**Background**

We drive road and water tunnels with our own crews, and our plant workshop builds the machines for them. At present one machine drills the roof and walls, and a crew then bolts from platforms under rock that isn't yet held. We need a wheeled tunnel drilling jumbo that also sets the rock bolts. The workshop will build six a year.

**Goals**

- Drill two radial holes at a time while a third is being bolted.
- Cover a tunnel 10 m wide and 8 m high, from 1.5 m above the road on one wall, over the crown, to the other.
- Fill each hole with mortar, then set a 25 mm bolt 3 m or 4 m long. Carry at least eight bolts. Nobody handles a bolt at the hole.
- Drill each hole to the depth of its bolt.
- Lift people and tools to the same ring in two baskets, 250 kg in each.
- Give the driver an eye height of at least 4.7 m at work.

**Constraints**

- Tools: our 22 kW hydraulic rock drills with 45 mm bits, which need 14 kN of feed.
- Travel: through a heading 4.5 m wide and 5.3 m high. Below 1.5 m, drains and pipe racks leave 3.3 m.
- Mass: 55 t at most.
- Supply: 400 V three-phase, 190 kW, from a 400 A outlet at work. It must travel without mains.
- Baskets: guard rails at least 1.1 m high, as EN 280 asks.
- Cab: protection against falling rock to ISO 3449.
- With mains and engine both dead, people in the baskets and the cab must still come down.
- Environment: dripping water, grit, mortar splash and falling stones.

# The design

## What the ring of holes asks for

A radial ring is drilled in one plane across the tunnel. If the end of each boom stays parallel to the tunnel, one rotation about that line points the feed at any hole. So tilt must cancel boom lift. Lift runs from −30 to 60° and tilt from −60 to 40°, so the wrist can always lie level. Swing and wrist swing are both ±45°.

The governing load is a boom run out, level, and pushing upwards with 14 kN. I estimate the bolting unit at 1.4 t, wrist and holder at 1.0 t, and tubes and cylinders at 1.2 t.

## Five layout choices

| Choice | Taken | Rejected | Why it loses |
|---|---|---|---|
| Bolting | A third boom | Bolting head on a drill's feed | That drill stops for every bolt |
| Boom end | Tilt, swing, roll, feed swing | Roll first, at the boom's tip | With the boom raised, its roll axis leans, so every hole moves all axes |
| Feed | 1,850 mm cylinder with doubling ropes | Direct cylinder | With 3,700 mm of stroke it is over 7.4 m long when out; the beam is 5.7 m |
| Front jacks | Slide out from 2,560 to 3,440 mm centres | Fixed at 3,440 | With 340 mm feet, 3.78 m can't pass the 3.3 m gap |
| Cab | Lifts 1 m | Fixed | With the eye at 4.7 m its roof is near 5.2 m, which leaves 0.1 m in the heading |

The drill booms stand 1,100 mm from the centre. The bolting boom stands 1 m ahead of them on a nose, and the basket booms on a tower behind the cab.

## Force on each axis

Cylinders on levers move the booms. Supply is 21 MPa, and holding valves lock these axes up to 26 MPa. Where a feed pushes up or sideways, it is taken on the near side of its swing axis.

| Axis | Needs | Has |
|---|---|---|
| Lift, level | 168 kNm weight + 14 kN × 5.6 m = 246 kNm | 534 kN × 0.66 m = 352 kNm |
| Lift at −30° | 216 kNm | 534 × 0.458 = 245 kNm |
| Swing at ±45°, boom out | 14 kN × 4.2 m = 59 kNm | 44 moving, 54 held |
| Tilt, bolting boom | 38 kNm, feed slid out ahead | 290 kN × 0.17 m = 49 kNm |
| Roll, bolting boom | 29 kNm, pushing up | 28 moving, 35 held |
| Feed swing, drill | 20 kNm, drilling with the feed slid out | 19 moving, 24 held |
| Basket lift | about 92 kNm, estimated | 258 kN × 0.47 m = 121 kNm |

A 150 mm lift cylinder would give 244 kNm at level, with nothing in hand, so it is 180. Roll and feed swing use helical rotary actuators with their own bearings. Swing is the weak axis: in its far corner the controller must cut the feed to about 13 kN, and further where the feed stands ahead of its swing axis.

## Tubes, pads and hinges

The boom is a 200 × 250 × 12.5 tube in a 250 × 300 tube. Run out 1,600 mm, they still overlap by 740. Bending at the outer tube's mouth is 111 kNm / 706 cm³ = 157 MPa, against 355 for S355.

The tail pads work 580 mm behind the mouth pads and take about 197 kN. On a 160 × 150 bronze pad that is 8 MPa; on a 112 mm acetal disc it would be 20. So bronze carries the vertical load, and acetal guides the tail sideways. At a friction of 0.15 both pads drag 65 kN, against the extension cylinder's 119.

At the king pin, 258 kNm over 559 mm between bushes is 461 kN, or 96 MPa on an 80 × 60 bush. That calls for case-hardened steel, greased. Two seats welded in line don't stay in line, so they keep 3 mm a side and are line bored together after welding.

## Feed and bolting unit

The feed cylinder moves a carriage with two sheaves, and two 9 mm ropes move the cradle twice as far. Port reliefs at 14 MPa limit the rope to 17 kN; it breaks at 72.

The bolting beam is 6 m long, for a 4 m bolt and its driver. A drum beside it has ten pockets, five for each length. Grippers bring a bolt to the push line, and an orbital motor turns it while the cradle drives it home. A sliding tube guides the mortar hose into the hole first, then draws back behind the nose.

## Carrier

Two 60 mm rails carry the machine. A folded box behind the bulkhead brings the outer booms' moments to them: 230 kNm / (2 × 632 × 592 × 15 mm³) is about 20 MPa of shear.

I estimate 18.2 t on each front jack, which holds 270 kN. The spread jacks then resist (270 − 179) × 3.44 = 313 kNm to one side, against 233 if they stay in. The controller limits the booms' moment to suit.

## Pieces and processes at six a year

Six machines don't pay for castings or press tools. Extrusion dies do pay, since all 18 beams a year share one section and all 18 cradles another.

| Family | Material | Process | What it asks of the shape |
|---|---|---|---|
| Frame, yokes, wrists | S355 | Flame or laser cut, welded | Flat plates; pin bores reamed through the weldment |
| Booms, legs, outriggers | S355 | Sawn box tube | Stock sections; gaps taken up by shims |
| Cab panels, tanks, hoods, baskets | S235 | Laser cut, folded; bent tube | One bend radius for each gauge |
| Pins | 42CrMo4 | Turned, hardened, ground | A flange that is screwed to its plate |
| Hinge bushes | 16MnCr5 | Turned, case-hardened, ground | Bore allows for closing when pressed |
| Beams, cradles | Aluminium | Extruded, drilled | Stainless strips on the running faces |
| Pads, liners, hose sheaves | Bronze, acetal | Cut or turned | Replaceable |

Cylinders, actuators, axles, rock drills, pumps, engine, valves and switchgear are bought.

## Hoses and supply

Hoses run along each working boom in hoops and hang in a loop under the extension. On the basket booms they double back in a chain. Each boom has its own valve bank and control module. The trailing cable passes uncut through a 64 mm bore in the reel's journal to the slip ring. A diesel drives the wheels. A battery pump and hand levers lower baskets and cab when all else is dead.

## Assembly and service

Weld, bore and paint the frame, then fit jacks, deck units and axles. Build each boom on a bench with cylinder and pads inside. Hang the basket booms, lower the cab into its guides, then hang the working booms and add wrist, holder and feed. Hoses come last. Pads are shimmed again as they wear, and those at the tubes' mouths take grease from outside.

## Check against the brief

Five changes that this list calls for are not yet in the model: the drum's exchangeable stop discs, the longer feed, the 140 mm swing cylinders, the wider way into the baskets and the cap on the bolting boom's power.

- **Two drills and a bolter at once:** met in layout. The controller must limit poses where booms share space.
- **10 × 8 m ring:** reach is met; the drill's nose can stand at 2.4 + 5.2 × sin 60° + 4.4 = 11.3 m, and 1.1 + 5.9 × sin 45° + 4.4 = 9.7 m to the side; the boom's end comes down to 2.4 − 5.2 × sin 30° = −0.2 m. Poses at the walls are to be tested.
- **Mortar, 3 and 4 m bolts, eight aboard:** met with a mixed load, as the ten pockets hold five of each length; missed with one length alone, when only five fit. The drum's stop discs must be exchangeable, so that all ten pockets take either length, and bolted on in halves, as the welded star wheels would trap a whole one. The halves' seat on the shaft and their bolts have to be worked out. Nobody handles a bolt at the hole, as grippers and driver do it. The setting cycle is to be tested, and so is whether, with the pressure off, a parked gripper creeps or a closed one drops its bolt, as neither its slide nor its finger has a holding valve.
- **Hole depth:** met for 3 m bolts, missed for 4 m. One stroke drills 3.69 m, and a 4 m bolt needs just over 4. It takes a second rod, or a longer feed. The feed must grow: 400 mm more stroke, beam and rod give 3.69 + 0.40 = 4.09 m, and the load on the feed swing and the buckling of the feed cylinder's longer rod have to be worked out again.
- **14 kN feed:** missed in some poses with a boom right out, where the controller must cut the feed to spare the swing's holding valves; met closer in. The swing cylinders must go from 110 to 140 mm bore, which holds 54 × (140/110)² = 87 kNm, against 14 kN × 5.8 m = 81 kNm with the feed ahead of its swing axis; their lugs and room have to be worked out.
- **250 kg baskets:** met on the estimated mass, at 92 of 121 kNm. They reach the radial ring (run out level, 8.75 − 3.90 = 4.85 m ahead of the carrier, where the drills bore from 3.8 m), but not a face drilled straight ahead; for that the carrier must move up.
- **Guard rail:** 1,107 mm against 1,100, met. The way in is missed: the lifted gate bar's sleeves leave 418 mm between them, and the plugged ends of the middle rail only 392, 28 short of the 420 that EN 280 asks. One gate post must move out 40 mm with its rail end, which leaves 432. But its sleeve then passes 16 mm from the rear pole's socket, where a hand on the bar can be caught, so a new place for that socket has to be worked out too.
- **Eye height:** 3.92 m footboard + 0.51 m seat + about 0.78 m = 5.2 m against 4.7, met.
- **Travel size:** carrier, cab and baskets fit, at 3.80 m over the baskets, 4.8 m high and 2.90 m over the feet. With the feeds stowed it is to be tested.
- **Mass:** 50 t estimated against 55, too close to call met; the parts' masses have to be added up, with the changes above, and the machine weighed. About 41 t is on the front axle, so the machine is nose-heavy: 10.3 t on each of four tyres, and only 9 t on the wheels that steer. The tyres' rating, the steering's grip and braking downhill have to be worked out.
- **Supply:** missed until one power pack is capped, then met on the ratings. At full rating the motors would give 191 kW and so draw about 203, 13 over. The bolting boom's power pack drives no rock drill, so the controller must cap the flow through its valves, to hold it to 30 of its 55 kW, which at worst slows the boom: 191 − 25 = 166 kW draws about 177, and the battery charger about 2 more. That makes 179 of the 190 kW, at about 310 A. The real draw is to be tested, and the motors' starting current has to be worked out.
- **Travel without mains:** met, as the diesel's pumps drive both axles and feed the steering.
- **ISO 3449 and emergency lowering:** provided for, to be tested.
- **Water, grit and stones:** greased hinges, sealed sensors and guards; to be tested.

design.py (build123d, millimetres) builds the pieces and their assembly, and ends with product, the parts list, where each made piece names the folder of its shop programs. Its other words: bodies: what moves as one, the first standing still; joins: how the copies of a body hold; joints: a tree, each at 0 in the pose drawn; stops: copies that meet at the end of a range; loops: pins that close a linkage; couples: gears, screws, belts and cables; cables: drawn only; order: each copy with the way it comes from, and how far; show: about six seconds of the product at work; carries: the load of its use; yearly: how many are made in a year; spec: the ratings, loads, sizes and flows of such a product; drives: what moves each axis; tools: tool points with their payload. Part 1 of 8:

FILE: design.py
"""Tunnel jumbo: two drill booms, a rock bolting boom, two basket booms and a lifting cab on a wheeled carrier."""

import math
from collections import namedtuple
from contextlib import contextmanager

from build123d import *


X, Y, Z = Vector(1, 0, 0), Vector(0, 1, 0), Vector(0, 0, 1)


def grid(across, along, x=0, y=0):
    return [(x + i * across / 2, y + j * along / 2) for i in (-1, 1) for j in (-1, 1)]


def polar(radius, angle, x=0, y=0):
    return x + radius * math.cos(math.radians(angle)), y + radius * math.sin(math.radians(angle))


def ring(circle, count, start=0, x=0, y=0):
    return [polar(circle / 2, start + 360 * k / count, x, y) for k in range(count)]


def shifted(centre, pattern):
    return [(centre[0] + u, centre[1] + v) for u, v in pattern]


def both_sides(*half):
    """Corners of the right half, followed by their mirror images."""
    return [*half, *[(-c[0], *c[1:]) for c in reversed(half)]]


# ---------------------------------------------------------------- Pose
BoomPose = namedtuple("BoomPose", "root swing lift extension tilt wrist roll feed_swing feed")
BOOMS = {
    "centre": BoomPose((0, -500, 2550), -7.5, 42.5, 145, 12.5, -3.5, -68.5, 68, 180),
    "right": BoomPose((1100, 500, 2400), 29.5, 35.5, 0, 37.5, 8, -2, 1, 1400),
    "left": BoomPose((-1100, 500, 2400), -35.5, 44.5, 0, 5, 3.5, 15, 3, 1620),
}
MORTAR_OUT = 250  # drawn back, the nozzle stands 100 behind the nose
BasketPose = namedtuple("BasketPose", "root swing lift slew")
BASKETS = {"right basket": BasketPose((1200, 3900, 3200), 13, 47.5, -11), "left basket": BasketPose((-1200, 3900, 3200), -14, 50, -2)}

# ---------------------------------------------------------------- Ranges, from the straight and level boom
# Within them, the controller keeps the booms, feeds and baskets off each other and off the carrier, limits their moment to one
# side of the jacks, and lowers the feed force where its lever would open a holding valve.
SWING, LIFT, EXTENSION, TILT, WRIST = (-45, 45), (-30, 60), (0, 1600), (-60, 40), (-45, 45)
ROLL, FEED_SWING, FEED_SLIDE, FEED, BOLT_FEED = (-180, 180), (-135, 135), (0, 1800), (0, 3700), (0, 4200)
BASKET_SWING, BASKET_LIFT, BASKET_STAGE, BASKET_LEVEL, BASKET_SLEW = (-35, 35), (-20, 60), (0, 2000), (-60, 20), (-45, 45)
JACK, OUTRIGGER_SLIDE, CAB_LIFT, STEER, OSCILLATION = (-240, 200), (0, 450), (-1000, 0), (-30, 30), (-4, 4)
FINGER, CLAMP, MORTAR_SLIDE = (0, 20), (0, 8), (0, 400)

# ---------------------------------------------------------------- Ratings
PRESSURE, RELIEF = 21, 26  # MPa
LEAST_LEVER = {"Swing": 0.13, "Lift": 0.45, "Basket lift": 0.47, "Wrist": 0.17, "Drill wrist": 0.13, "Level": 0.14, "Finger": 0.05}  # m, at the end of the range
ROLL_TORQUE, FEED_SWING_TORQUE, SLEW_TORQUE, MOTOR_TORQUE, DRILL_TORQUE = 28000, 19000, 2000, 500, 800  # N m
FEED_FORCE = 14000  # N
BASKET_LOAD, ROD_LOAD = 250, 30  # kg
# Port reliefs hold a feed to 14 MPa (17 kN in its rope, which breaks at 72), and an extension's push to its pull.
# Cross-port reliefs hold the orbital motors to their rated torque, so that a jammed bolt stalls the driver.

# ---------------------------------------------------------------- Fits and threads
WELD_PLAY, PIN_PLAY, END_PLAY, BUSH_PRESS, AXLE_PRESS, PLASTIC_PRESS = 0.3, 0.1, 0.5, 0.09, 0.07, 0.08
DOWEL_PRESS = 0.02  # m6
BEAD_PRESS = 3  # a tyre's wired bead on its rim
BUSH_CLOSING = 0.08  # what a bush's bore loses as it is pressed in
SEAT_STOCK = 3  # a side: the bush seats of yokes and bosses are line bored to H7 after welding, before the bushes go in
PITCH = {4: 0.7, 5: 0.8, 6: 1, 8: 1.25, 10: 1.5, 12: 1.75, 16: 2, 20: 2.5, 24: 3, 42: 2}
CLEAR = {4: 4.5, 5: 5.5, 6: 6.6, 8: 9, 10: 11, 12: 13.5, 16: 17.5, 20: 22, 24: 26}
HEXAGON = {6: (10, 4), 8: (13, 5.3), 10: (16, 6.4), 12: (18, 7.5), 16: (24, 10), 20: (30, 12.5), 24: (36, 15)}  # ISO 4017

# ---------------------------------------------------------------- Pins and bushes
ROOT_PIN, WRIST_PIN, EYE_PIN = 80, 60, 50
PIN_FLANGE, PIN_FLANGE_T, PIN_SCREW, PIN_SCREW_OUT, PIN_TIP = 28, 12, 10, 17, 6
PINS = {  # diameter, width of the fork
    "King pin": (ROOT_PIN, 730), "Lift pin": (ROOT_PIN, 460), "Ram pin": (WRIST_PIN, 180), "Wrist pin": (WRIST_PIN, 250),
    "Level pin": (WRIST_PIN, 220), "Eye pin": (EYE_PIN, 140), "Trunnion pin": (WRIST_PIN, 48), "Cross pin": (EYE_PIN, 250),
    "Anchor pin": (EYE_PIN, 330), "Jack pin": (EYE_PIN, 200), "Socket pin": (EYE_PIN, 180), "Axle pin": (ROOT_PIN, 550),
}
TRUNNION_FLANGE, TRUNNION_BOLTS, TRUNNION_EYE = (124, 15), ring(100, 4, 45), 70
PIN_DOWEL, DRIVE_DOWEL = (14, 32), (20, 60)  # diameter, length
BUSH_WALL, BUSH_FLANGE, BUSH_FLANGE_T, BUSH_LENGTH = 5, 15, 5, {ROOT_PIN: 60, WRIST_PIN: 50}
GREASE_WAY, GREASE_GROOVE, GREASE_Z = 6, (10, 1), -30
MAGNET_D, MAGNET_T, SENSOR_THREAD, NIPPLE_THREAD = 20, 5, 16, 10
MAGNET_HOLDER, GLUE_PLAY = (26, 15), 0.2
STRAP_T, STRAP_W, SHORT_STRAP, LONG_STRAP = 8, 44, (130, 101), (160, 186)  # reach and rise of the sensor brackets

# ---------------------------------------------------------------- Sliding tubes
Tube = namedtuple("Tube", "w h wall length")
OUTER_TUBE, INNER_TUBE = Tube(250, 300, 12.5, 2480), Tube(200, 250, 12.5, 2770)
BASKET_OUTER, BASKET_MIDDLE, BASKET_INNER = Tube(250, 300, 12.5, 2710), Tube(200, 250, 12.5, 2720), Tube(150, 200, 8, 3050)
JACK_HOUSING, JACK_LEG = Tube(200, 200, 12.5, 855), Tube(150, 150, 8, 860)
CAB_GUIDE, CAB_LEG, CAB_SOCKET = Tube(200, 200, 12.5, 1595), Tube(150, 150, 8, 2030), Tube(180, 180, 14, 275)
PAD_L, PAD_W, PAD_T, PAD_SCREWS, PAD_SCREW = 160, 150, 10, (66, 142), 10  # wear pads reach to the tubes' webs
PLUG_D, PLUG_T, PLUG_SPIGOT, PLUG_SPIGOT_L, PLUG_X = 112, 10.2, 40, 10, 80
SHIM_T = 2  # nominal: every pad, liner and shoe is shimmed by 0.5 to 4, to suit the sections as measured and to take up wear
KEEPER_X, KEEPER_L, KEEPER_FLANGE, LOCK_WASHER = 104, 21.5, (46, 4), 3
COLLAR_T, COLLAR_RIM, PAD_WASHER = 40, 28, 2

# ---------------------------------------------------------------- Pedestal and yoke; origin on the swing axis, level with the lift pin
PEDESTAL_BACK, PEDESTAL_T, PEDESTAL_W, PEDESTAL_MID, PEDESTAL_CROWN = -270, 40, 600, -360, (0, -330, 400)
PEDESTAL_BOLTS = [(s * 250, z) for s in (-1, 1) for z in (-700, -300, -160, -20)]
LUG_T, LUG_Z, YOKE_EYE_T, YOKE_EYE_R, YOKE_EYE_Z = 50, (-25, -705), 70, 74, (-90.5, -639.5)
CHEEK_T, CHEEK_Y, CHEEK_REAR = 40, 70, 110
YOKE_BARREL, WING_GUSSET_X = (139.7, 12.5), 250  # diameter and wall of the barrel round the king pin
LIFT_X, LIFT_FOOT, LIFT_TOP, BASKET_LIFT_TOP = 250, (500, -620), (1850, -290), (1700, -290)
LIFT_BOSS, WRIST_BOSS, LEVEL_BOSS = (160, 328), (120, 189), (120, 139)  # diameter, length
SWING_Z, SWING_LEVER, SWING_TRUNNION = -545, 230, 350
FORK_T, FORK_Y, WING_T, WING_Y = 30, 55, 25, 112.5  # the plates beside a rod eye, and beside a trunnion block

# ---------------------------------------------------------------- Booms; origin on the lift pin
BOOM_LENGTH, BASKET_LENGTH, OUTER_START, INNER_START, MIDDLE_START, THIRD_START = 3600, 4000, 420, 560, 580, 680
EAR_T, EAR_Y, WISHBONE_T, FLARE_T, FLARE_FROM, FLARE_TO, ANCHOR_X = 60, 200, 15, 12, (422, 217), (800, 131), 490
DOUBLER_W = 200  # the wishbone runs on as a doubler over the pads' track
HOOP_T, HOOP_X, HOOP_AT, HOOP_BORE = 12, (1150, 1850, 2550), (235, -130), 170
TOW_X, TOW_AT, TOW_BORE = -650, (200, 500), 100  # the arm that draws a basket's hose chain

# ---------------------------------------------------------------- Wrist; origins on its pins
Crank = namedtuple("Crank", "trunnion eye")
TILT_CRANK, LEVEL_CRANK = Crank((-550, 300), polar(280, 87)), Crank((-520, 280), polar(250, 80))
WRIST_CRANK = Crank(TILT_CRANK.trunnion, polar(280, 70))
DRILL_TILT_CRANK = Crank((-320, 228), polar(210, 84))  # a drill feed is lighter than the bolting unit, and has a smaller wrist
DRILL_WRIST_CRANK, GUARD_TAIL_X, GUARD_SLOTS = Crank(DRILL_TILT_CRANK.trunnion, polar(210, 77)), -760, (-500, -690)
WRIST_HOOD_PATH, WRIST_HOOD_L, WRIST_HOOD_X = [(-86, 0), (-86, 115), (86, 115), (86, 0)], 320, 20
HEAD_PIN_X, HEAD_REAR = -560, -660
KNUCKLE_LENGTH, KNUCKLE_FRONT, WRIST_FLANGE_X, FLANGE_T = 480, 340, 150, 30
Rotary = namedtuple("Rotary", "d length foot_x foot_z foot_bolts flange circle bolt pilot")
ROLL_DRIVE = Rotary(280, 860, 570, 150, (360, 170), 310, 265, 24, 80)
FEED_DRIVE = Rotary(260, 700, 470, 170, (260, 200), 310, 265, 24, 80)
BOLTER_DRIVE = Rotary(290, 890, 650, FEED_DRIVE.foot_z, (230, 220), 310, 265, 24, 80)
SLEW_DRIVE = Rotary(140, 300, 170, 90, (110, 190), 190, 150, 16, 50)
ARM_FOOT, DRIVE_FLANGE_D, HEAD_HOLE = (430, 340), 320, 56  # the flange's bolts have their heads inside the foot
FOOT_DOWELS, FLANGE_DOWELS = ring(370, 2), ring(ROLL_DRIVE.circle, 2, 90)  # they carry the drives' torque
ARM_HOOP_X = ROLL_DRIVE.foot_x + (ARM_FOOT[0] + HOOP_T) / 2

# ---------------------------------------------------------------- Cylinders
GLAND_L, PISTON_L, TRUNNION_NOSE, RAM_PLAY = 50, 45, 75, 0.2
Ram = namedtuple("Ram", "bore rod outside closed stroke pin base eye trunnion gland bare", defaults=[GLAND_L, 0])
RAMS = {
    "Lift": Ram(180, 100, 205, 1325, 955, WRIST_PIN, 98, 98, False),
    "Basket lift": Ram(125, 70, 165, 1260, 875, WRIST_PIN, 98, 98, False),
    "Swing": Ram(110, 63, 145, 195, 325, EYE_PIN, 198, 78, True),
    "Wrist": Ram(150, 70, 172, 385, 445, EYE_PIN, 198, 78, True, 110),
    "Drill wrist": Ram(130, 56, 152, 205, 330, EYE_PIN, 198, 78, True),
    "Level": Ram(80, 45, 100, 470, 315, EYE_PIN, 148, 78, True),
    "Extension": Ram(110, 70, 130, 2550, 1600, EYE_PIN, 273, 173, False),
    "Slide": Ram(70, 50, 85, 2080, 1800, EYE_PIN, 152, 78, False),
    "Outrigger": Ram(63, 40, 78, 820, OUTRIGGER_SLIDE[1], EYE_PIN, 173, 117.6, False),
    "Jack": Ram(115, 80, 131, 850, 440, EYE_PIN, 173, 132, False),
    "Finger": Ram(25, 12, 34, 134, 25, 12, 15, 28, False),
    "Transfer": Ram(32, 20, 50, 420, 285, 0, 0, 0, False),
    "Mortar": Ram(40, 25, 55, 730, MORTAR_SLIDE[1], 0, 0, 0, False, bare=90),
    "Cab": Ram(63, 45, 80, 1960, 1000, EYE_PIN, 173, 133.6, False),
}
FEED_RAM = Ram(56, 36, 72, 2200, 1850, 25, 83, 0, False, bare=160)  # the rear sheave stands beside its bare rod
PUSH_RAM = FEED_RAM._replace(rod=40, closed=2450, stroke=BOLT_FEED[1] // 2)
PORT_BLOCK, PORT_STEM = (64, 60), 24  # oil enters by the rod's end
TELESCOPE_D, TELESCOPE_BOLTS = (50, 95, 125), [(-66, 0), (66, 0)]  # rod, sleeve and barrel
TELESCOPE_BORE = (80, 110)  # of sleeve and barrel

# ---------------------------------------------------------------- Feed holder; origin on the feed swing axis
HOLDER_REAR, HOLDER_FRONT, HOLDER_FLOOR_T, HOLDER_SIDE_T, HOLDER_EDGE, HOLDER_TOP = -850, 1150, 15, 10, 145, 368
BOLTER_SHIFT, SLIDE_ANCHOR, SADDLE_X, SADDLE_L, SADDLE_W, SADDLE_T = 400, (-790, 270), (-700, 1000), 280, 320, 20
SHOE_L, SHOE_H, SHOE_LIP, SHOE_BOLTS, SLIDE_PLAY = 240, 34, 88, [(x, 136) for x in (-90, 0, 90)], 0.2
SADDLE_PAD_T, STEADY_X = 12, 1110
BEAM_Z = HOLDER_TOP + SADDLE_T + SADDLE_PAD_T
CHANNEL_W, CHANNEL_BELLY, CHANNEL_TIPS, CHANNEL_SLOTS, CHANNEL_SLOT_Z = 180, (-640, 780), (218, 280), (-390, 430), 290
HOLDER_BANDS, BAND_W, SADDLE_RIB_X = (-530, 610, 750), 20, 45
MANIFOLD_AT, MANIFOLD_BOLTS, ARM_HOOP = (-150, 275), [(-105, 0), (105, 0)], (-80, -250)
GUARD_D, GUARD_WALL, GUARD_BEND, GUARD_STRUT_X, GUARD_Z = 42.4, 4, 110, 550, 300
GUARD_PATH = [(x, y, GUARD_Z) for x, y in ((1090, CHANNEL_W / 2), (1090, 255), (800, 310), (-450, 310), (-700, 255), (-700, CHANNEL_W / 2))]

# ---------------------------------------------------------------- Feed; origin under the tail of the beam
FEED_LENGTH, BOLTER_LENGTH, FEED_TAIL, BOLTER_TAIL = 5700, 6000, -3230, -3480
FOOT_W, FOOT_T, WEB_Y, CHANNEL_Y, CHANNEL_FLOOR, CHANNEL_ROOF = 110, 18, 75, 63, 60, 173
BEAD_Y, BEAD_Z, BEAD, STRIP_T, STRIP_LIP, STRIPS = 90, 175, 25, 1, 9, 6  # guide faces meet at 90 degrees
HEAD_T, HEAD_BOLTS = 20, [(s * y, z) for s in (-1, 1) for y, z in ((BEAD_Y, BEAD_Z), (62, 24))]
BRACKET_T, BRACKET_BOLTS = 15, grid(160, 190, 40)
SLIDE_DROP = BEAM_Z + SLIDE_PLAY / 2 - BRACKET_T - SLIDE_ANCHOR[1]
DRILL_Z, BOLT_Z, FEED_RAM_Z = 340, 430, 105
BAR_T, BAR_Y, BAR_END, BAR_PLUGS = 8, 46.5, 3460, (300, 3050)  # the rope carriage inside the beam
DRUM_AXLE, REAR_SHEAVE, FRONT_SHEAVE, AXLE_D, SHEAVE_R, ROPE_Y = (200, 345), (100, 153), (3330, 153), 25, 82, 30
ROPE_D, ROPE_GROOVE, SHEAVE_RIM, SHEAVE_BUSH = 9, 10, (180, 18), (30, 80)  # compacted rope on sheaves of 18 diameters
HITCH_Z, TERMINAL_L, TENSIONER_L = 227.5, 60, 100
TENSIONER_AT, ROPE_ANCHOR = (-ROPE_Y, FRONT_SHEAVE[1] - SHEAVE_R), (ROPE_Y, REAR_SHEAVE[1] - SHEAVE_R)
DRUM_D, DRUM_W, SHEAVE_HUB, SHEAVE_PLAY, SHEAVE_NIPPLE = 250, 88, 48, 0.3, -18
BARREL_SADDLE_X, BAR_TIES, BOLTER_BAR_TIES = (240, 900, 1560), (2580, 2950), (2800, 3150)  # saddles and axles tie the bars against buckling
GUIDE_L, GUIDE_SEAT, GUIDE_FLANGE, GUIDE_BOLTS, NOSE_BORE, NOSE_PAD = 30, 50, (105, 15), [(-38, 0), (38, 0)], 44, (160, 125)
CRADLE_X, CRADLE_L, CRADLE_TOP, LINER_Y, LINER_H, LINER_SCREWS, DRILL_BOLTS = 560, 600, 240, 135, 56, grid(400, 32, 300), grid(440, 190, 300)
STOP_L, STOP_W, STOP_T, STOP_Z, STOP_BOLTS = 120, 80, 16, 138, (15, 105)
SHANK_END, STEEL_D, STEEL_L, SHANK_THREAD, ROPE_PITCH = 935, 32, 4305, 38, 12.7  # R38 shank, R32 rod

# ---------------------------------------------------------------- Bolting unit
SIDE_RAIL, SIDE_RAIL_Z, SIDE_RAIL_BOLTS, RAIL_HOLE, SOCKET_HOLE = Tube(50, 80, 6, 4400), 88, range(150, 4400, 820), 14, 32
NEAR_RAIL_X, FAR_RAIL_X, RAIL_WASHER, RIB_T = 1540, 1400, (30, 2.5), 10
BOLTER_BAR_END, BOLTER_SHEAVE = 3620, (3500, FRONT_SHEAVE[1])
REEL_POST_AT, REEL_POST_D, REEL_SEAT_Z, REEL_SEAT_X, HOSE_SHEAVE, HOSE_SHEAVES = (150, -20), 30, 255, (55, 280), (236, 50, 20), 5  # diameter, width, groove's depth
HOSE_SHEAVE_PITCH = HOSE_SHEAVE[1] + END_PLAY  # each acetal sheave has its own play to grow into with the oil's heat
SHAFT_D, MOTOR_SHAFT, MOTOR_L, MOTOR_BOLTS, BEARING_BOLTS, DOWEL_D, DOWEL_X = 60, 40, 230, grid(130, 130), grid(143, 143), 12, 35  # UCF212
SHAFT_WALL, SOCKET_L, ROTOR_THREAD, ROTOR_L, SHAFT_PORT, BEARING_L = 11, 85, 42, 42, 34, 68
DRIVER_WALLS, DRIVER_D, DRIVER_WEB, SPINDLE_HEAD, ROD_SEAT = (40, 440, 690), 133, (40, 45), (76, 62), 60  # from the cradle's rear
DRIVE_ROD_D, DRIVE_ROD_L, DRIVE_THREAD_L = 32, 575, 50
MAGAZINE_AT, POCKET_CIRCLE, POCKETS, STAR_D, STAR_T, STAR_X, STAR_CIRCLE = (320, BOLT_Z), 350, 10, 430, 10, (2035, 3125, 5805), 200
MAGAZINE_TUBE, STUB_SHAFT_L, STOP_DISC_D, FRONT_CLIPS = (80, 10, 3970), 200, 360, 4
INDEX_X, STAR_BOLTS = 1640, ring(STAR_CIRCLE, 4)
BOLT_D, BOLT_L, SHORT_BOLT_L, BOLT_TIP, BOLT_THREAD, COUPLER_L, TAIL_PLAY = 25, 4000, 3000, 5940, 24, 85, 3  # M24 ends, coupler 36 across flats
LOADED = {5: "Short bolt", 6: "Rock bolt", 7: "Short bolt", 8: "Rock bolt"}  # by pocket
GRIPPERS, GRIPPER_PARK = {"rear gripper": 2690, "front gripper": 4510, "steady gripper": 5160}, 140
FINGER_T, FINGER_GAP, GRIPPER_CHEEK_T, FINGER_PIVOT, FINGER_EYE, FINGER_BASE = 15, 16, 12, (-45, 32), (-50, 88), (-205, 88)  # from the bolt's axis
GRIPPER_BOLTS, SLIDE_BOLTS, SLIDE_GUIDES, SLIDE_YOKE, SLIDE_CASE, SLIDE_W = [(-95, -25), (-95, 15)], grid(98, 120, -176), (-40, 40), (-110, -80), (-240, -112), (-95, -35)
TRANSFER_RAIL, TRANSFER_RAIL_AT = Tube(80, 80, 5, 2560), (2555, -480, 545)
BLOCK_AT, BLOCK_FEET, BLOCK_PORTS, BLOCK_GUARD_W = (4835, 550), (290, 250), range(-105, 106, 30), 190
BLOCK_GUARD_PATH = [(-198, -100), (-160, -185), (100, -185), (198, -150)]
CLAMP_AT, CLAMP_DRIVE_X, CLAMP_POST_X, CLAMP_HUB, ANVIL = (-300, 500), 5540, 5700, (90, 60), (90, 58)
MORTAR_AT, MORTAR_D, MORTAR_X, MORTAR_L, MORTAR_STEADIES, WIPER_X = (260, -175), 76.1, 3360, 2500, (3850, 4550, 5100), 5540
MORTAR_RAM_AT, MORTAR_BUSH, HOSE_RACK_X, HOSE_RACK_AT = (260, -85), (76.8, 90), 4420, (370, 30)
MORTAR_BRACKET_T, MORTAR_HOOK, MORTAR_HEEL, MORTAR_FOOT = 30, (40, 35, 30), 85, (220, 320)  # the cylinder's bracket; its hook's depth, throat and tip
MORTAR_BRACKET_X = MORTAR_STEADIES[1] + HEAD_T / 2
MORTAR_RAM_X = MORTAR_BRACKET_X + MORTAR_HOOK[0]
FIXTURE_HOLES = [(215, -40), (285, -25), (250, 70)]  # they hold the mortar steadies on the mill
SHELF_X, SHELF_Y, SHELF_T, FEEDER_AT, VALVE_BOX_AT, SHELF_FEET = 2960, 170, 10, (-330, -140), (140, 10), (280, 120)
BOX_X = SHELF_X + VALVE_BOX_AT[0]
APRON_PLATE_T, CAGE_X, CAGE_T, CAGE_SLOPE, CAGE_DEPTH, CAGE_NEAR = 10, (-220, 230), 12, 23, 515, (105, -470)
CAGE_FAR = (CAGE_NEAR[0] - CAGE_DEPTH, CAGE_NEAR[1] - CAGE_DEPTH * math.tan(math.radians(CAGE_SLOPE)))
CAGE_BAR, CAGE_CHEEK_T = Tube(60, 60, 4, CAGE_X[1] - CAGE_X[0] - CAGE_T), 8
APRON_RIB_X, APRON_RIB_TOP = (-420, 215, 600, 850), 135
RAIL_D, RAIL_WALL, RAIL_BEND = 33.7, 3.2, 70
HOOP_TUBE = (26.9, 3.2, 55)  # diameter, wall and bend
HOOP_NEAR, HOOP_FAR = (110, -510), (CAGE_FAR[0] - (CAGE_BAR.w - HOOP_TUBE[0]) / 2, -750)
HOOP_TIES, HOOP_SHIFT = (530, 670), 65  # on the near hoop; the far hoop stands further back
NEAR_HOOP = [(760, 110, FEED_DRIVE.foot_z), (760, *HOOP_NEAR), (465, *HOOP_NEAR), (465, 110, -300), (CAGE_X[1] + CAGE_T / 2, 110, -300)]
FAR_HOOP = [(x, HOOP_FAR[0], z) for x, z in ((680, -300), (680, HOOP_FAR[1]), (400, HOOP_FAR[1]), (400, -450))]
HOSE_BAIL = [(x, y, 10) for x, y in both_sides((-180, HOLDER_EDGE + APRON_PLATE_T), (-180, 430))]
BOX_GUARD = [(-825, 0, FEED_DRIVE.foot_z), (-825, 0, -290), (-610, 0, -290), (-610, 0, FEED_DRIVE.foot_z)]
JUNCTION_X, JUNCTION_FEET = -718, (110, 170)

# ---------------------------------------------------------------- Baskets; origin under the middle of the floor
BASKET_AT, BASKET_W, BASKET_FLOOR_T, BASKET_JOIST, JOIST_Y = (500, 380), 1200, 4, Tube(50, 50, 4, 1180), (-560, -190, 190, 560)
BASKET_HUB_T, KICK_H, KICK_T, TOP_RAIL_Z, RAIL_SPAN = 20, 200, 3, 1090, 580  # the rail's top is 1100 or more above the floor, as EN 280 asks
GATE_X = (-430, 30)
POSTS = [(RAIL_SPAN, y) for y in (-220, 220)] + [(-RAIL_SPAN, y) for y in (-490, -220, 220, 490)]
POSTS += [(x, -RAIL_SPAN) for x in (-250, 250)] + [(x, RAIL_SPAN) for x in (*GATE_X, 250)]
FENDER_RAIL = [(x, s * (RAIL_SPAN + RAIL_D), z) for s, x, z in ((-1, 250, 335), (-1, 250, 655), (-1, 760, 835), (1, 760, 835), (1, 250, 655), (1, 250, 335))]
GATE_SLEEVE_L, SILL_T = 100, 6
POLE, POLE_SOCKET, SOCKET_RING = (48.3, RAIL_WALL, TOP_RAIL_Z + 80), (57, 4, TOP_RAIL_Z + 50), (83, 30)  # diameter, wall, length; the ring's diameter and height
FRONT_SOCKET = RAIL_SPAN - RAIL_BEND + polar(RAIL_BEND - (RAIL_D + POLE_SOCKET[0]) / 2, 45)[0]  # inside the rails' corner
REAR_SOCKET = (-500, (BASKET_W + 20 + POLE_SOCKET[0]) / 2, TOP_RAIL_Z + SOCKET_RING[1] / 2 - POLE_SOCKET[2])  # in a notch of the floor's edge
POLE_TOPS = {"right basket": (1400, 1670, 1810, 1760), "left basket": (1750, 1300, 1300, 1300)}  # as they are set: the front pair, then the rear pair
DESK_AT, DESK_BOLTS = (-380, -60), (160, 400)

# ---------------------------------------------------------------- Carrier
DECK, DECK_T, DECK_W, DECK_FRONT, DECK_REAR = 1520, 20, 2820, 400, 9600
RAIL_X, RAIL_T, RAIL_LOW, CROSS_T, CROSS_Y = 330, 60, 900, 30, (800, 2400, 4200, 5100, 6300)
RAIL_SEAM, DECK_SEAM, RAIL_HOLES = 4600, 3900, [(y, 1230) for y in (3300, 5450, 6800)]  # butt welds and hose ways
REAR_APRON_Y, BRACKET_WAY, PIVOT_RISE, PIVOT_T = 8520, (620, 1320), 305, 50
APRON_Y, APRON_T, JACK_X, JACK_TOP, JACK_PIN_X, LEG_PIN_X, FOOT_PIN_Z, FOOT_PLATE_T = 95, 40, 1280, 1265, 65, 60, 110, 25
OUTRIGGER, OUTRIGGER_SLOPE, OUTRIGGER_Z = Tube(150, 300, 12.5, 1180), 12, 985  # its length is measured level
SLEEVE, BEAM_START, SLEEVE_PIN_X, SLEEVE_PORT = Tube(200, 350, 12.5, 1110), 135, 75, 44  # the front beams slide in sleeves; measured along the slope
SLIDING_BEAM, SLIDING_BEAM_R = OUTRIGGER._replace(wall=16), 24  # hot-finished: its tight corners keep the pads' load near the webs
SLEEVE_DOUBLER, DOUBLER_START = (740, 150, 15), 160  # length, width and thickness
SLEEVE_Y, SLOPE_LENGTH = APRON_Y - (APRON_T + SLEEVE.w) / 2, OUTRIGGER.length / math.cos(math.radians(OUTRIGGER_SLOPE))
BULKHEAD_Y, BULKHEAD_T, BULKHEAD_TOP, GUSSET_T, GUSSET_X, NOSE_X, NOSE_TOP = 770, 50, 2870, 30, (RAIL_X, 3 * RAIL_X, 1260), RAIL_X, 2590
BEAM_BOX, COVER_T = (640, 600), 15  # depth and height of the torsion box behind the bulkhead
SWING_WINDOW, SWING_WINDOW_Y = 200, 290  # in each nose cheek, for the tail of an outer boom's swing cylinder
TRUNK_X, TRUNK_Z = 870, 1660  # where cables and hoses pass the tower
TOWER_Y, TOWER_TOP, TOWER_DEPTH, TOWER_GUSSET_X = 4170, 3240, 950, 1010
BANKS = {"centre": (0, BULKHEAD_Y, 2760), "right": (590, BULKHEAD_Y, 2760), "left": (-590, BULKHEAD_Y, 2760),
         "carrier": (0, TOWER_Y, 3050), "right basket": (590, TOWER_Y, 3050), "left basket": (-590, TOWER_Y, 3050)}
BANK_BOLTS, BANK_PORTS, MODULE_DROP, LEAD_DROP = grid(480, 110), range(-180, 181, 40), 260, 440
SENSOR_BOX_X, SENSOR_BOX_DROP, SENSOR_BOX_BOLTS, SENSOR_SOCKETS = -190, 320, [(0, -90), (0, 90)], grid(24, 32) + grid(24, 96)
TYRE_D, TYRE_W, RIM_D, AXLE_Z, FRONT_AXLE_Y, REAR_AXLE_Y, HUB_X, KING_X = 1370, 385, 610, 705, 1100, 7600, 975, 800  # 14.00-24
WHEEL_BOLTS, WHEEL_OFFSET, WHEEL_DISC_T, AXLE_SEAT_T, AXLE_BOLTS = ring(335, 10), 220, 20, 40, grid(160, 340)
STEP_PATH = both_sides((-885, SLEEVE_Y - SLEEVE.w / 2, 800), (-885, -400, 800), (-885, -400, 490))
STEP_CHEEK, STEP_CHEEK_AT = (130, 300), (780, 670)
FENDER_PATH, FENDER_T, FENDER_W, ROAD_LAMP_AT = [(118, 1120), (118, 1200), (385, DECK + 3), (450, DECK + 3)], 6, 1000, (830, 1130)
FENDER_HOLE, HOOKS, HOOK_TUBE = 70, [(-1060, 225), (-1060, 65)], (13.5, 2.3, 30)  # places up the fender's slope; diameter, wall and bend
HOOK_PATH = [(0, 0, 0), (0, 0, 65), (-130, 0, 65), (-130, 90, 65), (-10, 90, 65)]
HOSE_BAR, HOSE_BAR_AT = Tube(60, 60, 4, 630), (250, 1650)
SHELF_PATH, TREAD_PATH, TREAD_T = [(560, 2820), (560, 2873), (900, 2873), (900, 2820)], [(-120, -50), (-120, 0), (120, 0), (120, -50)], 6
SIDE_TREAD_PATH = [(-70, -50), (-70, 0), (70, 0), (70, -50)]  # both flanges stand on the cab guide's flat
STEP_TREAD_L, SIDE_TREAD_L, SIDE_TREAD_Z, LADDER_Y, LADDER_H, LADDER_W, STILE_W, RUNGS = 1500, 460, (2590, 2790), 3560, 900, 500, 80, (280, 560, 840)
CAB_X, CAB_Y, CAB_GUIDE_Z, CAB_LEG_Z, CAB_PIN_Z, CAB_W, CAB_T, CAB_FLOOR, CAB_REAR, CAB_ROOF = 840, 1560, 1375, 2520, 4400, 1800, 4, 3520, 3100, 5703
SEAT_AT, SEAT_FEET, CONSOLE_AT, CONSOLE_FEET, CAB_FLOOR_T = (0, 2380), (400, 300), (0, 1890), (400, 160), 12
FOOTBOARD_Z, PLATFORM_X, ROOF_BEAM, ROOF_BEAMS, CAB_POST_Y = 3920, 450, Tube(80, 80, 6, 1700), 4, (1772, 3056)
ROOF_RAIL = Tube(50, 80, 5, CAB_POST_Y[1] - CAB_POST_Y[0] + ROOF_BEAM.w)
CAB_POST = Tube(50, 80, 5, CAB_ROOF - ROOF_RAIL.h - FOOTBOARD_Z)
DOORWAY, DOOR, DOOR_T, DOOR_FOLD, DOOR_TRACK, DOOR_MAGNET_Z = (560, 1640), (600, 1696), 2, 33, Tube(40, 25, 3, 1155), 4850
SILL, SILL_Z, LAMP_FOOT_BOLTS, MARKER_X, JACK_STRAP = (1440, 50), 4585, grid(140, 100), 925, (100, 640)
LAMP_HOOD_PATH, LAMP_HOOD_L = [(-112, 0), (-112, 165), (112, 165), (112, 0)], 120
DECK_LADDER_AT, STILE_SLOT, HANDRAIL_X, EARTH_AT, GROMMET_D = (1348, 3300), 15, 400, (1300, 5240), 44
HANDRAIL_PATH = [(0, CAB_REAR, CAB_FLOOR + 1100), (0, LADDER_Y, CAB_FLOOR + 1100), (0, LADDER_Y, CAB_FLOOR - CAB_FLOOR_T)]
CAB_FRONT_PATH = [(1850, CAB_FLOOR + 0.7), (1652, 4064), (1652, 4620), (1730, 4740), (1730, CAB_ROOF)]
CAB_ROOF_PATH = [(1640, 5560), (1640, CAB_ROOF + 2), (3160, CAB_ROOF + 2), (3160, 5600)]
VISOR_Y, VISOR_DEPTH, TRAY_Z = 1543, 190, 5495
VISOR_PATH, TRAY_PATH = [(390, 5650), (520, 5700), (1000, 5700), (1000, TRAY_Z + CAB_T / 2)], [(1002, TRAY_Z), (590, TRAY_Z), (470, 5650)]
WINDSCREEN, SIDE_WINDOW, REAR_WINDOW, WINDOW_Z, SIDE_WINDOW_Y, REAR_WINDOW_X, GLASS_T, GLASS_LAP = (1700, 740), (1100, 740), (440, 600), 5160, 2420, 610, 6, 20
WIPERS, WIPER_Z, VISOR_LAMP_X, LAMP_BOLTS, LAMP_POST = (-330, 480), 5580, 720, [(-70, 0), (70, 0)], Tube(100, 100, 5, 140)
Unit = namedtuple("Unit", "places feet")
DECK_UNITS = {
    "Power pack": Unit([(-850, 2900), (0, 2900), (850, 2900)], (460, 900)), "Engine": Unit([(0, 6500)], (800, 1100)),
    "Cabinet": Unit([(1100, 6200)], (440, 1760)), "Mortar pump": Unit([(-1060, 6200)], (520, 1500)),
    "Oil cooler": Unit([(1230, 4750)], (240, 600)), "Water pump": Unit([(-1230, 4750)], (240, 500)),
    "Battery": Unit([(930, 7550), (1230, 7550)], (200, 580)), "Emergency pump": Unit([(1280, 3900)], (160, 240)),
}
COMPRESSOR_AT, COMPRESSOR_FEET, DRIVE_HOSE_HOLE, STOP_BUTTONS = (620, 4720), (560, 600), (0, 5350), [(-1310, 2000), (1310, 2000)]
OIL_TANK, OIL_TANK_AT, FUEL_TANK, FUEL_TANK_AT, TANK_T, FILLER_D = (1400, 760, 600), (0, 4740), (560, 640, 450), (-1060, 7500), 5, 60
Ports = namedtuple("Ports", "height places d wall")  # a place is x and the side, front or rear
OIL_PORTS, FUEL_PORTS = Ports(110, ((-430, -1), (380, -1), (470, -1), (570, -1), (-540, 1)), 60.3, 5), Ports(60, ((100, 1), (160, 1)), 17.2, 2.6)
STUB_L, FILTER_AT, BAFFLE, BAFFLE_Y, SOCKET_D, DRAIN_AT, SIGHT_AT = 40, (500, 260), (1050, 480), 140, 30, (-150, 30), (250, 500)
HATCH_AT, HATCH_D, HATCH_RIM, HATCH_BOLTS, HATCH_GASKET, HATCH_SET = (-430, -20), 320, 400, ring(360, 8), 3, 2.5
HOOD_PATH, HOOD_L, HOOD_T, HOOD_Y = [(700, 1.5), (620, 1.5), (620, 1150), (470, 1300), (0, 1300)], 2400, 3, 6650
HOOD_BOLTS = [(s * 668, y) for s in (-1, 1) for y in (-1100, 0, 1100)]
REEL_X, REEL_Y, REEL_H, REEL_D, REEL_CORE, REEL_W, REEL_T, REEL_STANDS, STAND_T, SWIVEL_BOLTS = 310, 8800, 720, 1300, 610, 680, 6, (100, 1200), 20, [polar(110, angle) for angle in (10, 170, 270)]
CORE_PORT_X, CORE_PORT, HAND_HOLES, CABLE_DISC_T, CABLE_D, CLEAT_R = 90, 90, ring(360, 3, 0), 10, 56, 200
JOURNAL_D, JOURNAL_BORE, JOURNAL_X, JOURNAL_L, JOURNAL_BOLTS, SET_SCREW_X = 80, 64, 970, 210, grid(165, 165), 40  # UCF216
SHAFT_BORE, WATER_PORT_X, RISER_PATH = SHAFT_D - 2 * SHAFT_WALL, REEL_X + REEL_W - CORE_PORT_X, [(0, 0, 20), (0, 0, 340), (0, -150, 340)]
MODULE, MODULE_EAR, MODULE_EAR_T, MODULE_BOLTS, MODULE_CORNER, LID_T, GASKET_T = (200, 140, 45), 30, 12, (-116, 116), 11, 3, 1
BOARD, BOARD_T, BOARD_CORNER, BOARD_Z, GASKET_SET = (160, 100), 1.6, 8, 15, 0.8
MODULE_POCKETS = [((172, 112), BOARD_Z), ((136, 112), 8)]
BOARD_SCREWS, LID_SCREWS, GLAND_X, GLAND_Z, BOARD_PLUG_Y = grid(148, 88), grid(184, 124), (-50, 0, 50), 31, 38


# ================================================================ Sketches and features
def outline(*corners):
    """A closed sketch through corners (x, y) or (x, y, fillet radius)."""
    with BuildSketch() as sketch:
        with BuildLine():
            Polyline(*[c[:2] for c in corners], close=True)
        make_face()
        for corner in corners:
            if len(corner) == 3:
                fillet(sketch.vertices().sort_by_distance((*corner[:2], 0))[0], corner[2])
    return sketch.sketch


def contour(*eyes):
    """A lug's sketch, drawn anticlockwise round circles (x, y, radius); radius 0 is a corner, a negative one a hollow."""
    sides = []
    for (ax, ay, ar), (bx, by, br) in zip(eyes, eyes[1:] + eyes[:1]):
        heading = math.degrees(math.atan2(by - ay, bx - ax) - math.asin((br - ar) / math.hypot(bx - ax, by - ay)))
        sides.append((polar(ar, heading - 90, ax, ay), polar(br, heading - 90, bx, by), heading, br))
    with BuildSketch() as sketch:
        with BuildLine():
            for (start, end, heading, radius), following in zip(sides, sides[1:] + sides[:1]):
                Line(start, end)
                if radius:
                    TangentArc(end, following[0], tangent=polar(1, heading))
        make_face()
    return sketch.sketch


def oblong(width, height, radius=0, x=0, y=0):
    with BuildSketch() as sketch, Locations((x, y)):
        RectangleRounded(width, height, radius) if radius else Rectangle(width, height)
    return sketch.sketch


def disc(diameter, x=0, y=0):
    with BuildSketch() as sketch, Locations((x, y)):
        Circle(diameter / 2)
    return sketch.sketch


def bend_radius(thickness):
    return (1.5 if thickness <= 10 else 2.5) * thickness


def folded(path, thickness):
    """The edge of a sheet that is folded along a mid line."""
    points = [Vector(p) for p in path]
    ways = [(b - a).normalized() for a, b in zip(points, points[1:])]
    faces = {1: [], -1: []}
    for point, before, after in zip(points, ways[:1] + ways, ways + ways[-1:]):
        mitre, turn = Z.cross(before + after) / (1 + before.dot(after)), before.cross(after).Z
        for side, corners in faces.items():
            corner = point + mitre * side * thickness / 2
            radius = [bend_radius(thickness) + thickness * (turn * side < 0)] if abs(turn) > 1e-6 else []
            corners.append((corner.X, corner.Y, *radius))
    return outline(*faces[-1], *reversed(faces[1]))


def plate(sketch, thickness):
    extrude(Pos(0, 0, -thickness / 2) * sketch, thickness, dir=Z)


def window(sketch, plane=Plane.XY, depth=100):
    extrude(plane.offset(-depth) * sketch, 2 * depth, dir=plane.z_dir, mode=Mode.SUBTRACT)


def holes(diameter, *points, on=Plane.XY, depth=None):
    with Locations(on), Locations(*points):
        Hole(diameter / 2, depth)


def tapped(size, depth, *points, on=Plane.XY):
    """Blind threads; the tap drill runs three pitches deeper."""
    holes(size, *points, on=on, depth=depth)
    holes(round(size - PITCH[size], 1), *points, on=on, depth=depth + 3 * PITCH[size])


def pin_seat(diameter, point, thickness=0, angle=0, on=Plane.XY):
    """A reamed pin bore, with the thread for the screw of the pin's flange."""
    holes(diameter, point, on=on)
    screw = polar(diameter / 2 + PIN_SCREW_OUT, angle, *point)
    if thickness > 30:
        tapped(PIN_SCREW, 20, screw, on=on.offset(thickness / 2))
    else:
        holes(PIN_SCREW, screw, on=on)


def dowel_spot(diameter):
    return -diameter / 2 - PIN_SCREW_OUT, 0


def sensed_seat(diameter, thickness=0):
    """The seat of a pin that carries a sensor's magnet: a dowel clocks its flange."""
    pin_seat(diameter, (0, 0), thickness)
    holes(PIN_DOWEL[0], dowel_spot(diameter))


def trunnion_seat(point):
    holes(PINS["Trunnion pin"][0], point)
    holes(12, *[(point[0] + x, point[1] + y) for x, y in TRUNNION_BOLTS])


def block(xs, ys, zs, radius=0, mode=Mode.ADD):
    solid = Solid.make_box(*[abs(b - a) for a, b in (xs, ys, zs)], Plane((min(xs), min(ys), min(zs))))
    add(solid.chamfer(radius, None, solid.edges()) if radius else solid, mode=mode)


def rod(diameter, start, way, length, mode=Mode.ADD):
    with Locations(Plane(start, z_dir=way)):
        Cylinder(diameter / 2, length, align=(Align.CENTER, Align.CENTER, Align.MIN), mode=mode)


def blind_bore(diameter, start, way, depth):
    """A drilled hole, with the drill's point of 118 degrees."""
    rod(diameter, start, way, depth, Mode.SUBTRACT)
    with Locations(Plane(Vector(start) + way * depth, z_dir=way)):
        Cone(diameter / 2, 0, 0.3 * diameter, align=(Align.CENTER, Align.CENTER, Align.MIN), mode=Mode.SUBTRACT)


def turned(*profile):
    """Revolves corners (radius, z) about Z."""
    revolve(Plane.XZ * outline(*profile), Axis.Z)


def spindle(*profile):
    """Revolves corners (x, radius) about X."""
    revolve(outline(*profile), Axis.X)


def box_tube(tube):
    extrude(Plane.YZ * oblong(tube.w, tube.h, 2 * tube.wall), tube.length)
    extrude(Plane.YZ * oblong(tube.w - 2 * tube.wall, tube.h - 2 * tube.wall, tube.wall), tube.length, mode=Mode.SUBTRACT)

def sloped_tube(tube, length, slope, upright, radius=None):
    """A box tube along X; the ends named in upright are mitred, so that they stand upright when it lies on its slope."""
    lean = [tube.h * math.tan(math.radians(slope)) * (name in upright) for name in ("start", "end")]
    radius = radius or 2 * tube.wall
    section = oblong(tube.w, tube.h, radius) - oblong(tube.w - 2 * tube.wall, tube.h - 2 * tube.wall, radius - tube.wall)
    extrude(Plane.YZ.offset(-100) * section, length + 200)
    span = outline((lean[0], -tube.h), (length + lean[1], -tube.h), (length - lean[1], tube.h), (-lean[0], tube.h))
    extrude(Plane.XZ * span, tube.w, both=True, mode=Mode.INTERSECT)


def round_tube(diameter, wall, length):
    rod(diameter, (0, 0, 0), X, length)
    rod(diameter - 2 * wall, (0, 0, 0), X, length, Mode.SUBTRACT)


def centre_line(points, radius):
    with BuildLine() as path:
        FilletPolyline(*points, radius=radius)
    return path.wire()


def bent_tube(points, diameter=RAIL_D, wall=RAIL_WALL, radius=RAIL_BEND):
    start = Plane(points[0], z_dir=Vector(points[1]) - Vector(points[0]))
    sweep(start * (disc(diameter) - disc(diameter - 2 * wall)), centre_line(points, radius))


def pad_screw_holes(tube):
    for plane in (Plane.XY, Plane.XZ):
        holes(CLEAR[PAD_SCREW], *[(tube.length - x, 0) for x in PAD_SCREWS], on=plane)
        holes(PLUG_SPIGOT, (tube.length - KEEPER_X, 0), on=plane)


def plug_seats(heavy=False):
    """Seats for the tail's pads; a heavy tube has screwed bronze pads above and below."""
    holes(PLUG_SPIGOT, (PLUG_X, 0), on=Plane.XZ)
    if heavy:
        holes(CLEAR[PAD_SCREW], *[(PAD_L - x, 0) for x in PAD_SCREWS])
        holes(PLUG_SPIGOT, (PAD_L - KEEPER_X, 0))
    else:
        holes(PLUG_SPIGOT, (PLUG_X, 0))


def feet(pattern, size=16, thickness=20):
    extrude(oblong(pattern[0] + 50, pattern[1] + 50, 10), thickness)
    holes(CLEAR[size], *grid(*pattern))


def pin_flange(name):
    """Diameter and thickness."""
    return TRUNNION_FLANGE if name == "Trunnion pin" else (PINS[name][0] + 2 * PIN_FLANGE, PIN_FLANGE_T)


def pin_blank(name):
    (diameter, fork), (flange, top) = PINS[name], pin_flange(name)
    shank, rim, tip = (diameter - PIN_PLAY) / 2, flange / 2, -fork - PIN_TIP
    turned((0, tip), (shank - 2, tip), (shank, tip + 4), (shank, 0), (rim, 0), (rim, top - 1), (rim - 1, top), (0, top))


def flanged_pin(name, magnet=False):
    diameter, fork = PINS[name]
    pin_blank(name)
    holes(CLEAR[PIN_SCREW], (diameter / 2 + PIN_SCREW_OUT, 0))
    if magnet:
        holes(PIN_DOWEL[0], dowel_spot(diameter))
        rod(MAGNET_D + GLUE_PLAY, (0, 0, -fork - PIN_TIP), Z, MAGNET_T, Mode.SUBTRACT)


def bush_profile(pin):
    bore, seat, end = (pin + BUSH_CLOSING) / 2, pin / 2 + BUSH_WALL + BUSH_PRESS / 2, -BUSH_LENGTH[pin]
    return [(bore, end), (seat - 1, end), (seat, end + 2), (seat, 0), (bore + BUSH_FLANGE, 0), (bore + BUSH_FLANGE, BUSH_FLANGE_T),
            (bore + 1, BUSH_FLANGE_T), (bore, BUSH_FLANGE_T - 1)]


def boss(size, pin):
    """A thick tube that takes a bush at each end; grease enters between them."""
    Cylinder(size[0] / 2, size[1])
    holes(pin + 2 * BUSH_WALL, (0, 0))
    rod(NIPPLE_THREAD, (0, 0, 0), X, size[0], Mode.SUBTRACT)


# ================================================================ Pins, bushes and pads
def make_king_pin():
    with BuildPart() as piece:
        flanged_pin("King pin", magnet=True)
    return piece.part


def make_lift_pin():
    with BuildPart() as piece:
        flanged_pin("Lift pin", magnet=True)
    return piece.part


def make_wrist_pin():
    with BuildPart() as piece:
        flanged_pin("Wrist pin", magnet=True)
    return piece.part


def make_ram_pin():
    with BuildPart() as piece:
        flanged_pin("Ram pin")
    return piece.part


def make_level_pin():
    with BuildPart() as piece:
        flanged_pin("Level pin", magnet=True)
    return piece.part


def make_eye_pin():
    with BuildPart() as piece:
        flanged_pin("Eye pin")
    return piece.part


def make_trunnion_pin():
    """Four bolts build its flange into the plate; grease passes through it to the bush in the cylinder."""
    with BuildPart() as piece:
        pin_blank("Trunnion pin")
        holes(CLEAR[12], *TRUNNION_BOLTS)
        holes(GREASE_WAY, (0, 0))
        tapped(NIPPLE_THREAD, 10, (0, 0), on=Plane.XY.offset(TRUNNION_FLANGE[1]))
    return piece.part


def make_cross_pin():
    with BuildPart() as piece:
        flanged_pin("Cross pin")
    return piece.part


def make_anchor_pin():
    with BuildPart() as piece:
        flanged_pin("Anchor pin")
    return piece.part


def make_jack_pin():
    with BuildPart() as piece:
        flanged_pin("Jack pin")
    return piece.part


def make_socket_pin():
    with BuildPart() as piece:
        flanged_pin("Socket pin")
    return piece.part


def make_axle_pin():
    with BuildPart() as piece:
        flanged_pin("Axle pin")
    return piece.part


def make_magnet_holder():
    """Aluminium: it stands the magnet clear of the pin's steel."""
    with BuildPart() as piece:
        spigot, pocket, rim, top = MAGNET_D / 2, (MAGNET_D + GLUE_PLAY) / 2, MAGNET_HOLDER[0] / 2, MAGNET_HOLDER[1]
        turned((0, -MAGNET_T), (spigot, -MAGNET_T), (spigot, 0), (rim, 0), (rim, top), (pocket, top), (pocket, top - MAGNET_T), (0, top - MAGNET_T))
    return piece.part


def make_root_bush():
    with BuildPart() as piece:
        profile, (width, depth) = bush_profile(ROOT_PIN), GREASE_GROOVE
        turned(*profile)
        for radius in (profile[0][0], profile[2][0]):
            revolve(Plane.XZ * oblong(2 * depth, width, 0, radius, GREASE_Z), Axis.Z, mode=Mode.SUBTRACT)
        holes(GREASE_WAY, (0, GREASE_Z), on=Plane.XZ)
    return piece.part


def make_wrist_bush():
    with BuildPart() as piece:
        turned(*bush_profile(WRIST_PIN))
    return piece.part


def make_wear_pad():
    with BuildPart() as piece:
        plate(oblong(PAD_L, PAD_W, 0, PAD_L / 2), PAD_T)
        holes(PAD_SCREW, *[(PAD_L - x, 0) for x in PAD_SCREWS])
        holes(PLUG_SPIGOT, (PAD_L - KEEPER_X, 0))
    return piece.part


def make_pad_shim():
    with BuildPart() as piece:
        plate(oblong(PAD_L, PAD_W, 3, PAD_L / 2), SHIM_T)
        holes(CLEAR[PAD_SCREW], *[(PAD_L - x, 0) for x in PAD_SCREWS])
        holes(PLUG_SPIGOT + 1, (PAD_L - KEEPER_X, 0))
    return piece.part


def make_plug_shim():
    with BuildPart() as piece:
        plate(disc(PLUG_D), SHIM_T)
        holes(PLUG_SPIGOT + END_PLAY, (0, 0))
    return piece.part


def keeper_profile():
    nose, seat, step = (PLUG_SPIGOT - SLIDE_PLAY) / 2, (PLUG_SPIGOT + AXLE_PRESS) / 2, -OUTER_TUBE.wall
    return [(nose - 0.5, -KEEPER_L), (nose, 0.5 - KEEPER_L), (nose, step - 1), (seat, step), (seat, 0), (KEEPER_FLANGE[0] / 2, 0), (KEEPER_FLANGE[0] / 2, KEEPER_FLANGE[1])]


def make_pad_keeper():
    """Pressed through the tube's wall into a pad: it takes the pad's drag, and leads grease to its face."""
    with BuildPart() as piece:
        turned((0, -KEEPER_L), *keeper_profile(), (0, KEEPER_FLANGE[1]))
        holes(NIPPLE_THREAD, (0, 0))
    return piece.part


def make_round_pad():
    with BuildPart() as piece:
        spigot, rim = (PLUG_SPIGOT + PLASTIC_PRESS) / 2, PLUG_D / 2
        turned((0, -PLUG_SPIGOT_L), (spigot - 1, -PLUG_SPIGOT_L), (spigot, 1 - PLUG_SPIGOT_L), (spigot, 0), (rim, 0), (rim, PLUG_T - 2), (rim - 2, PLUG_T), (0, PLUG_T))
    return piece.part


def strap_path(reach, rise):
    return [(reach, -rise), (reach, 0), (-STRAP_W / 2, 0)]


def make_sensor_bracket():
    with BuildPart() as piece:
        plate(folded(strap_path(*SHORT_STRAP), STRAP_T), STRAP_W)
        holes(SENSOR_THREAD, (0, 0), on=Plane.XZ)
    return piece.part


def make_lift_sensor_bracket():
    with BuildPart() as piece:
        plate(folded(strap_path(*LONG_STRAP), STRAP_T), STRAP_W)
        holes(SENSOR_THREAD, (0, 0), on=Plane.XZ)
    return piece.part


# ================================================================ Pedestal and yoke, welded from plate and tube
def make_pedestal_plate():
    with BuildPart() as piece:
        (x, low), (_, high), corner = PEDESTAL_BOLTS[-4], PEDESTAL_BOLTS[-1], PEDESTAL_W / 2 - PEDESTAL_BOLTS[-1][0]
        plate(contour((x, low, corner), (x, high, corner), PEDESTAL_CROWN, (-x, high, corner), (-x, low, corner)), PEDESTAL_T)
        holes(CLEAR[24], *PEDESTAL_BOLTS)
    return piece.part


def make_pedestal_lug():
    with BuildPart() as piece:
        root = PEDESTAL_BACK + PEDESTAL_T
        plate(contour((root, -190, 0), (-20, -410, -300), (0, 0, 100), (-20, 410, -300), (root, 190, 0)), LUG_T)
        sensed_seat(ROOT_PIN, LUG_T)
    return piece.part


def make_swing_lug():
    with BuildPart() as piece:
        root = PEDESTAL_BACK + PEDESTAL_T
        plate(contour((root, -62, 0), (0, 0, 56), (root, 62, 0)), FORK_T)
        pin_seat(EYE_PIN, (0, 0))
    return piece.part


def make_yoke_cheek():
    with BuildPart() as piece:
        (high, low), rear = [z - side * (YOKE_EYE_T + WELD_PLAY) / 2 for z, side in zip(YOKE_EYE_Z, (1, -1))], math.sqrt((YOKE_BARREL[0] / 2) ** 2 - (CHEEK_Y - CHEEK_T / 2) ** 2)
        plate(contour((CHEEK_REAR, -674, 0), (380, -674, 0), (*LIFT_FOOT, 82), (900, -130, -500), (LIFT_X, 0, 115), (CHEEK_REAR, -56, 0), (CHEEK_REAR, high, 0),
                      (rear, high, 0), (rear, low, 0), (CHEEK_REAR, low, 0)), CHEEK_T)
        holes(LIFT_BOSS[0] + WELD_PLAY, (LIFT_X, 0))
        pin_seat(WRIST_PIN, LIFT_FOOT, CHEEK_T)
    return piece.part


def make_yoke_eye():
    with BuildPart() as piece:
        tongue, edge = CHEEK_Y - CHEEK_T / 2, YOKE_EYE_R
        plate(contour((0, 0, edge), (CHEEK_REAR, -edge, 0), (CHEEK_REAR, -tongue, 0), (170, -tongue, 0), (170, tongue, 0), (CHEEK_REAR, tongue, 0), (CHEEK_REAR, edge, 0)), YOKE_EYE_T)
        holes(ROOT_PIN + 2 * BUSH_WALL, (0, 0))
        rod(NIPPLE_THREAD, (0, 0, 0), Y, YOKE_EYE_R + 1, Mode.SUBTRACT)
    return piece.part


def make_yoke_barrel():
    with BuildPart() as piece:
        round_tube(*YOKE_BARREL, YOKE_EYE_Z[0] - YOKE_EYE_Z[1] - YOKE_EYE_T)
    return piece.part


def make_wing_gusset():
    with BuildPart() as piece:
        root, low = CHEEK_Y + CHEEK_T / 2, SWING_Z + WING_Y + WING_T / 2
        plate(outline((root, low), (215, low), (215, -175, 90), (root, -150)), WING_T)
    return piece.part


def make_yoke_wing():
    with BuildPart() as piece:
        root = CHEEK_Y + CHEEK_T / 2
        plate(contour((150, root, 0), (430, root, 0), (SWING_TRUNNION, SWING_LEVER, TRUNNION_EYE)), WING_T)
        trunnion_seat((SWING_TRUNNION, SWING_LEVER))
    return piece.part


def make_lift_boss():
    with BuildPart() as piece:
        boss(LIFT_BOSS, ROOT_PIN)
    return piece.part


# ================================================================ Booms
def make_outer_tube():
    with BuildPart() as piece:
        box_tube(OUTER_TUBE)
        holes(EYE_PIN, (ANCHOR_X - OUTER_START, 0))
        pad_screw_holes(OUTER_TUBE)
    return piece.part
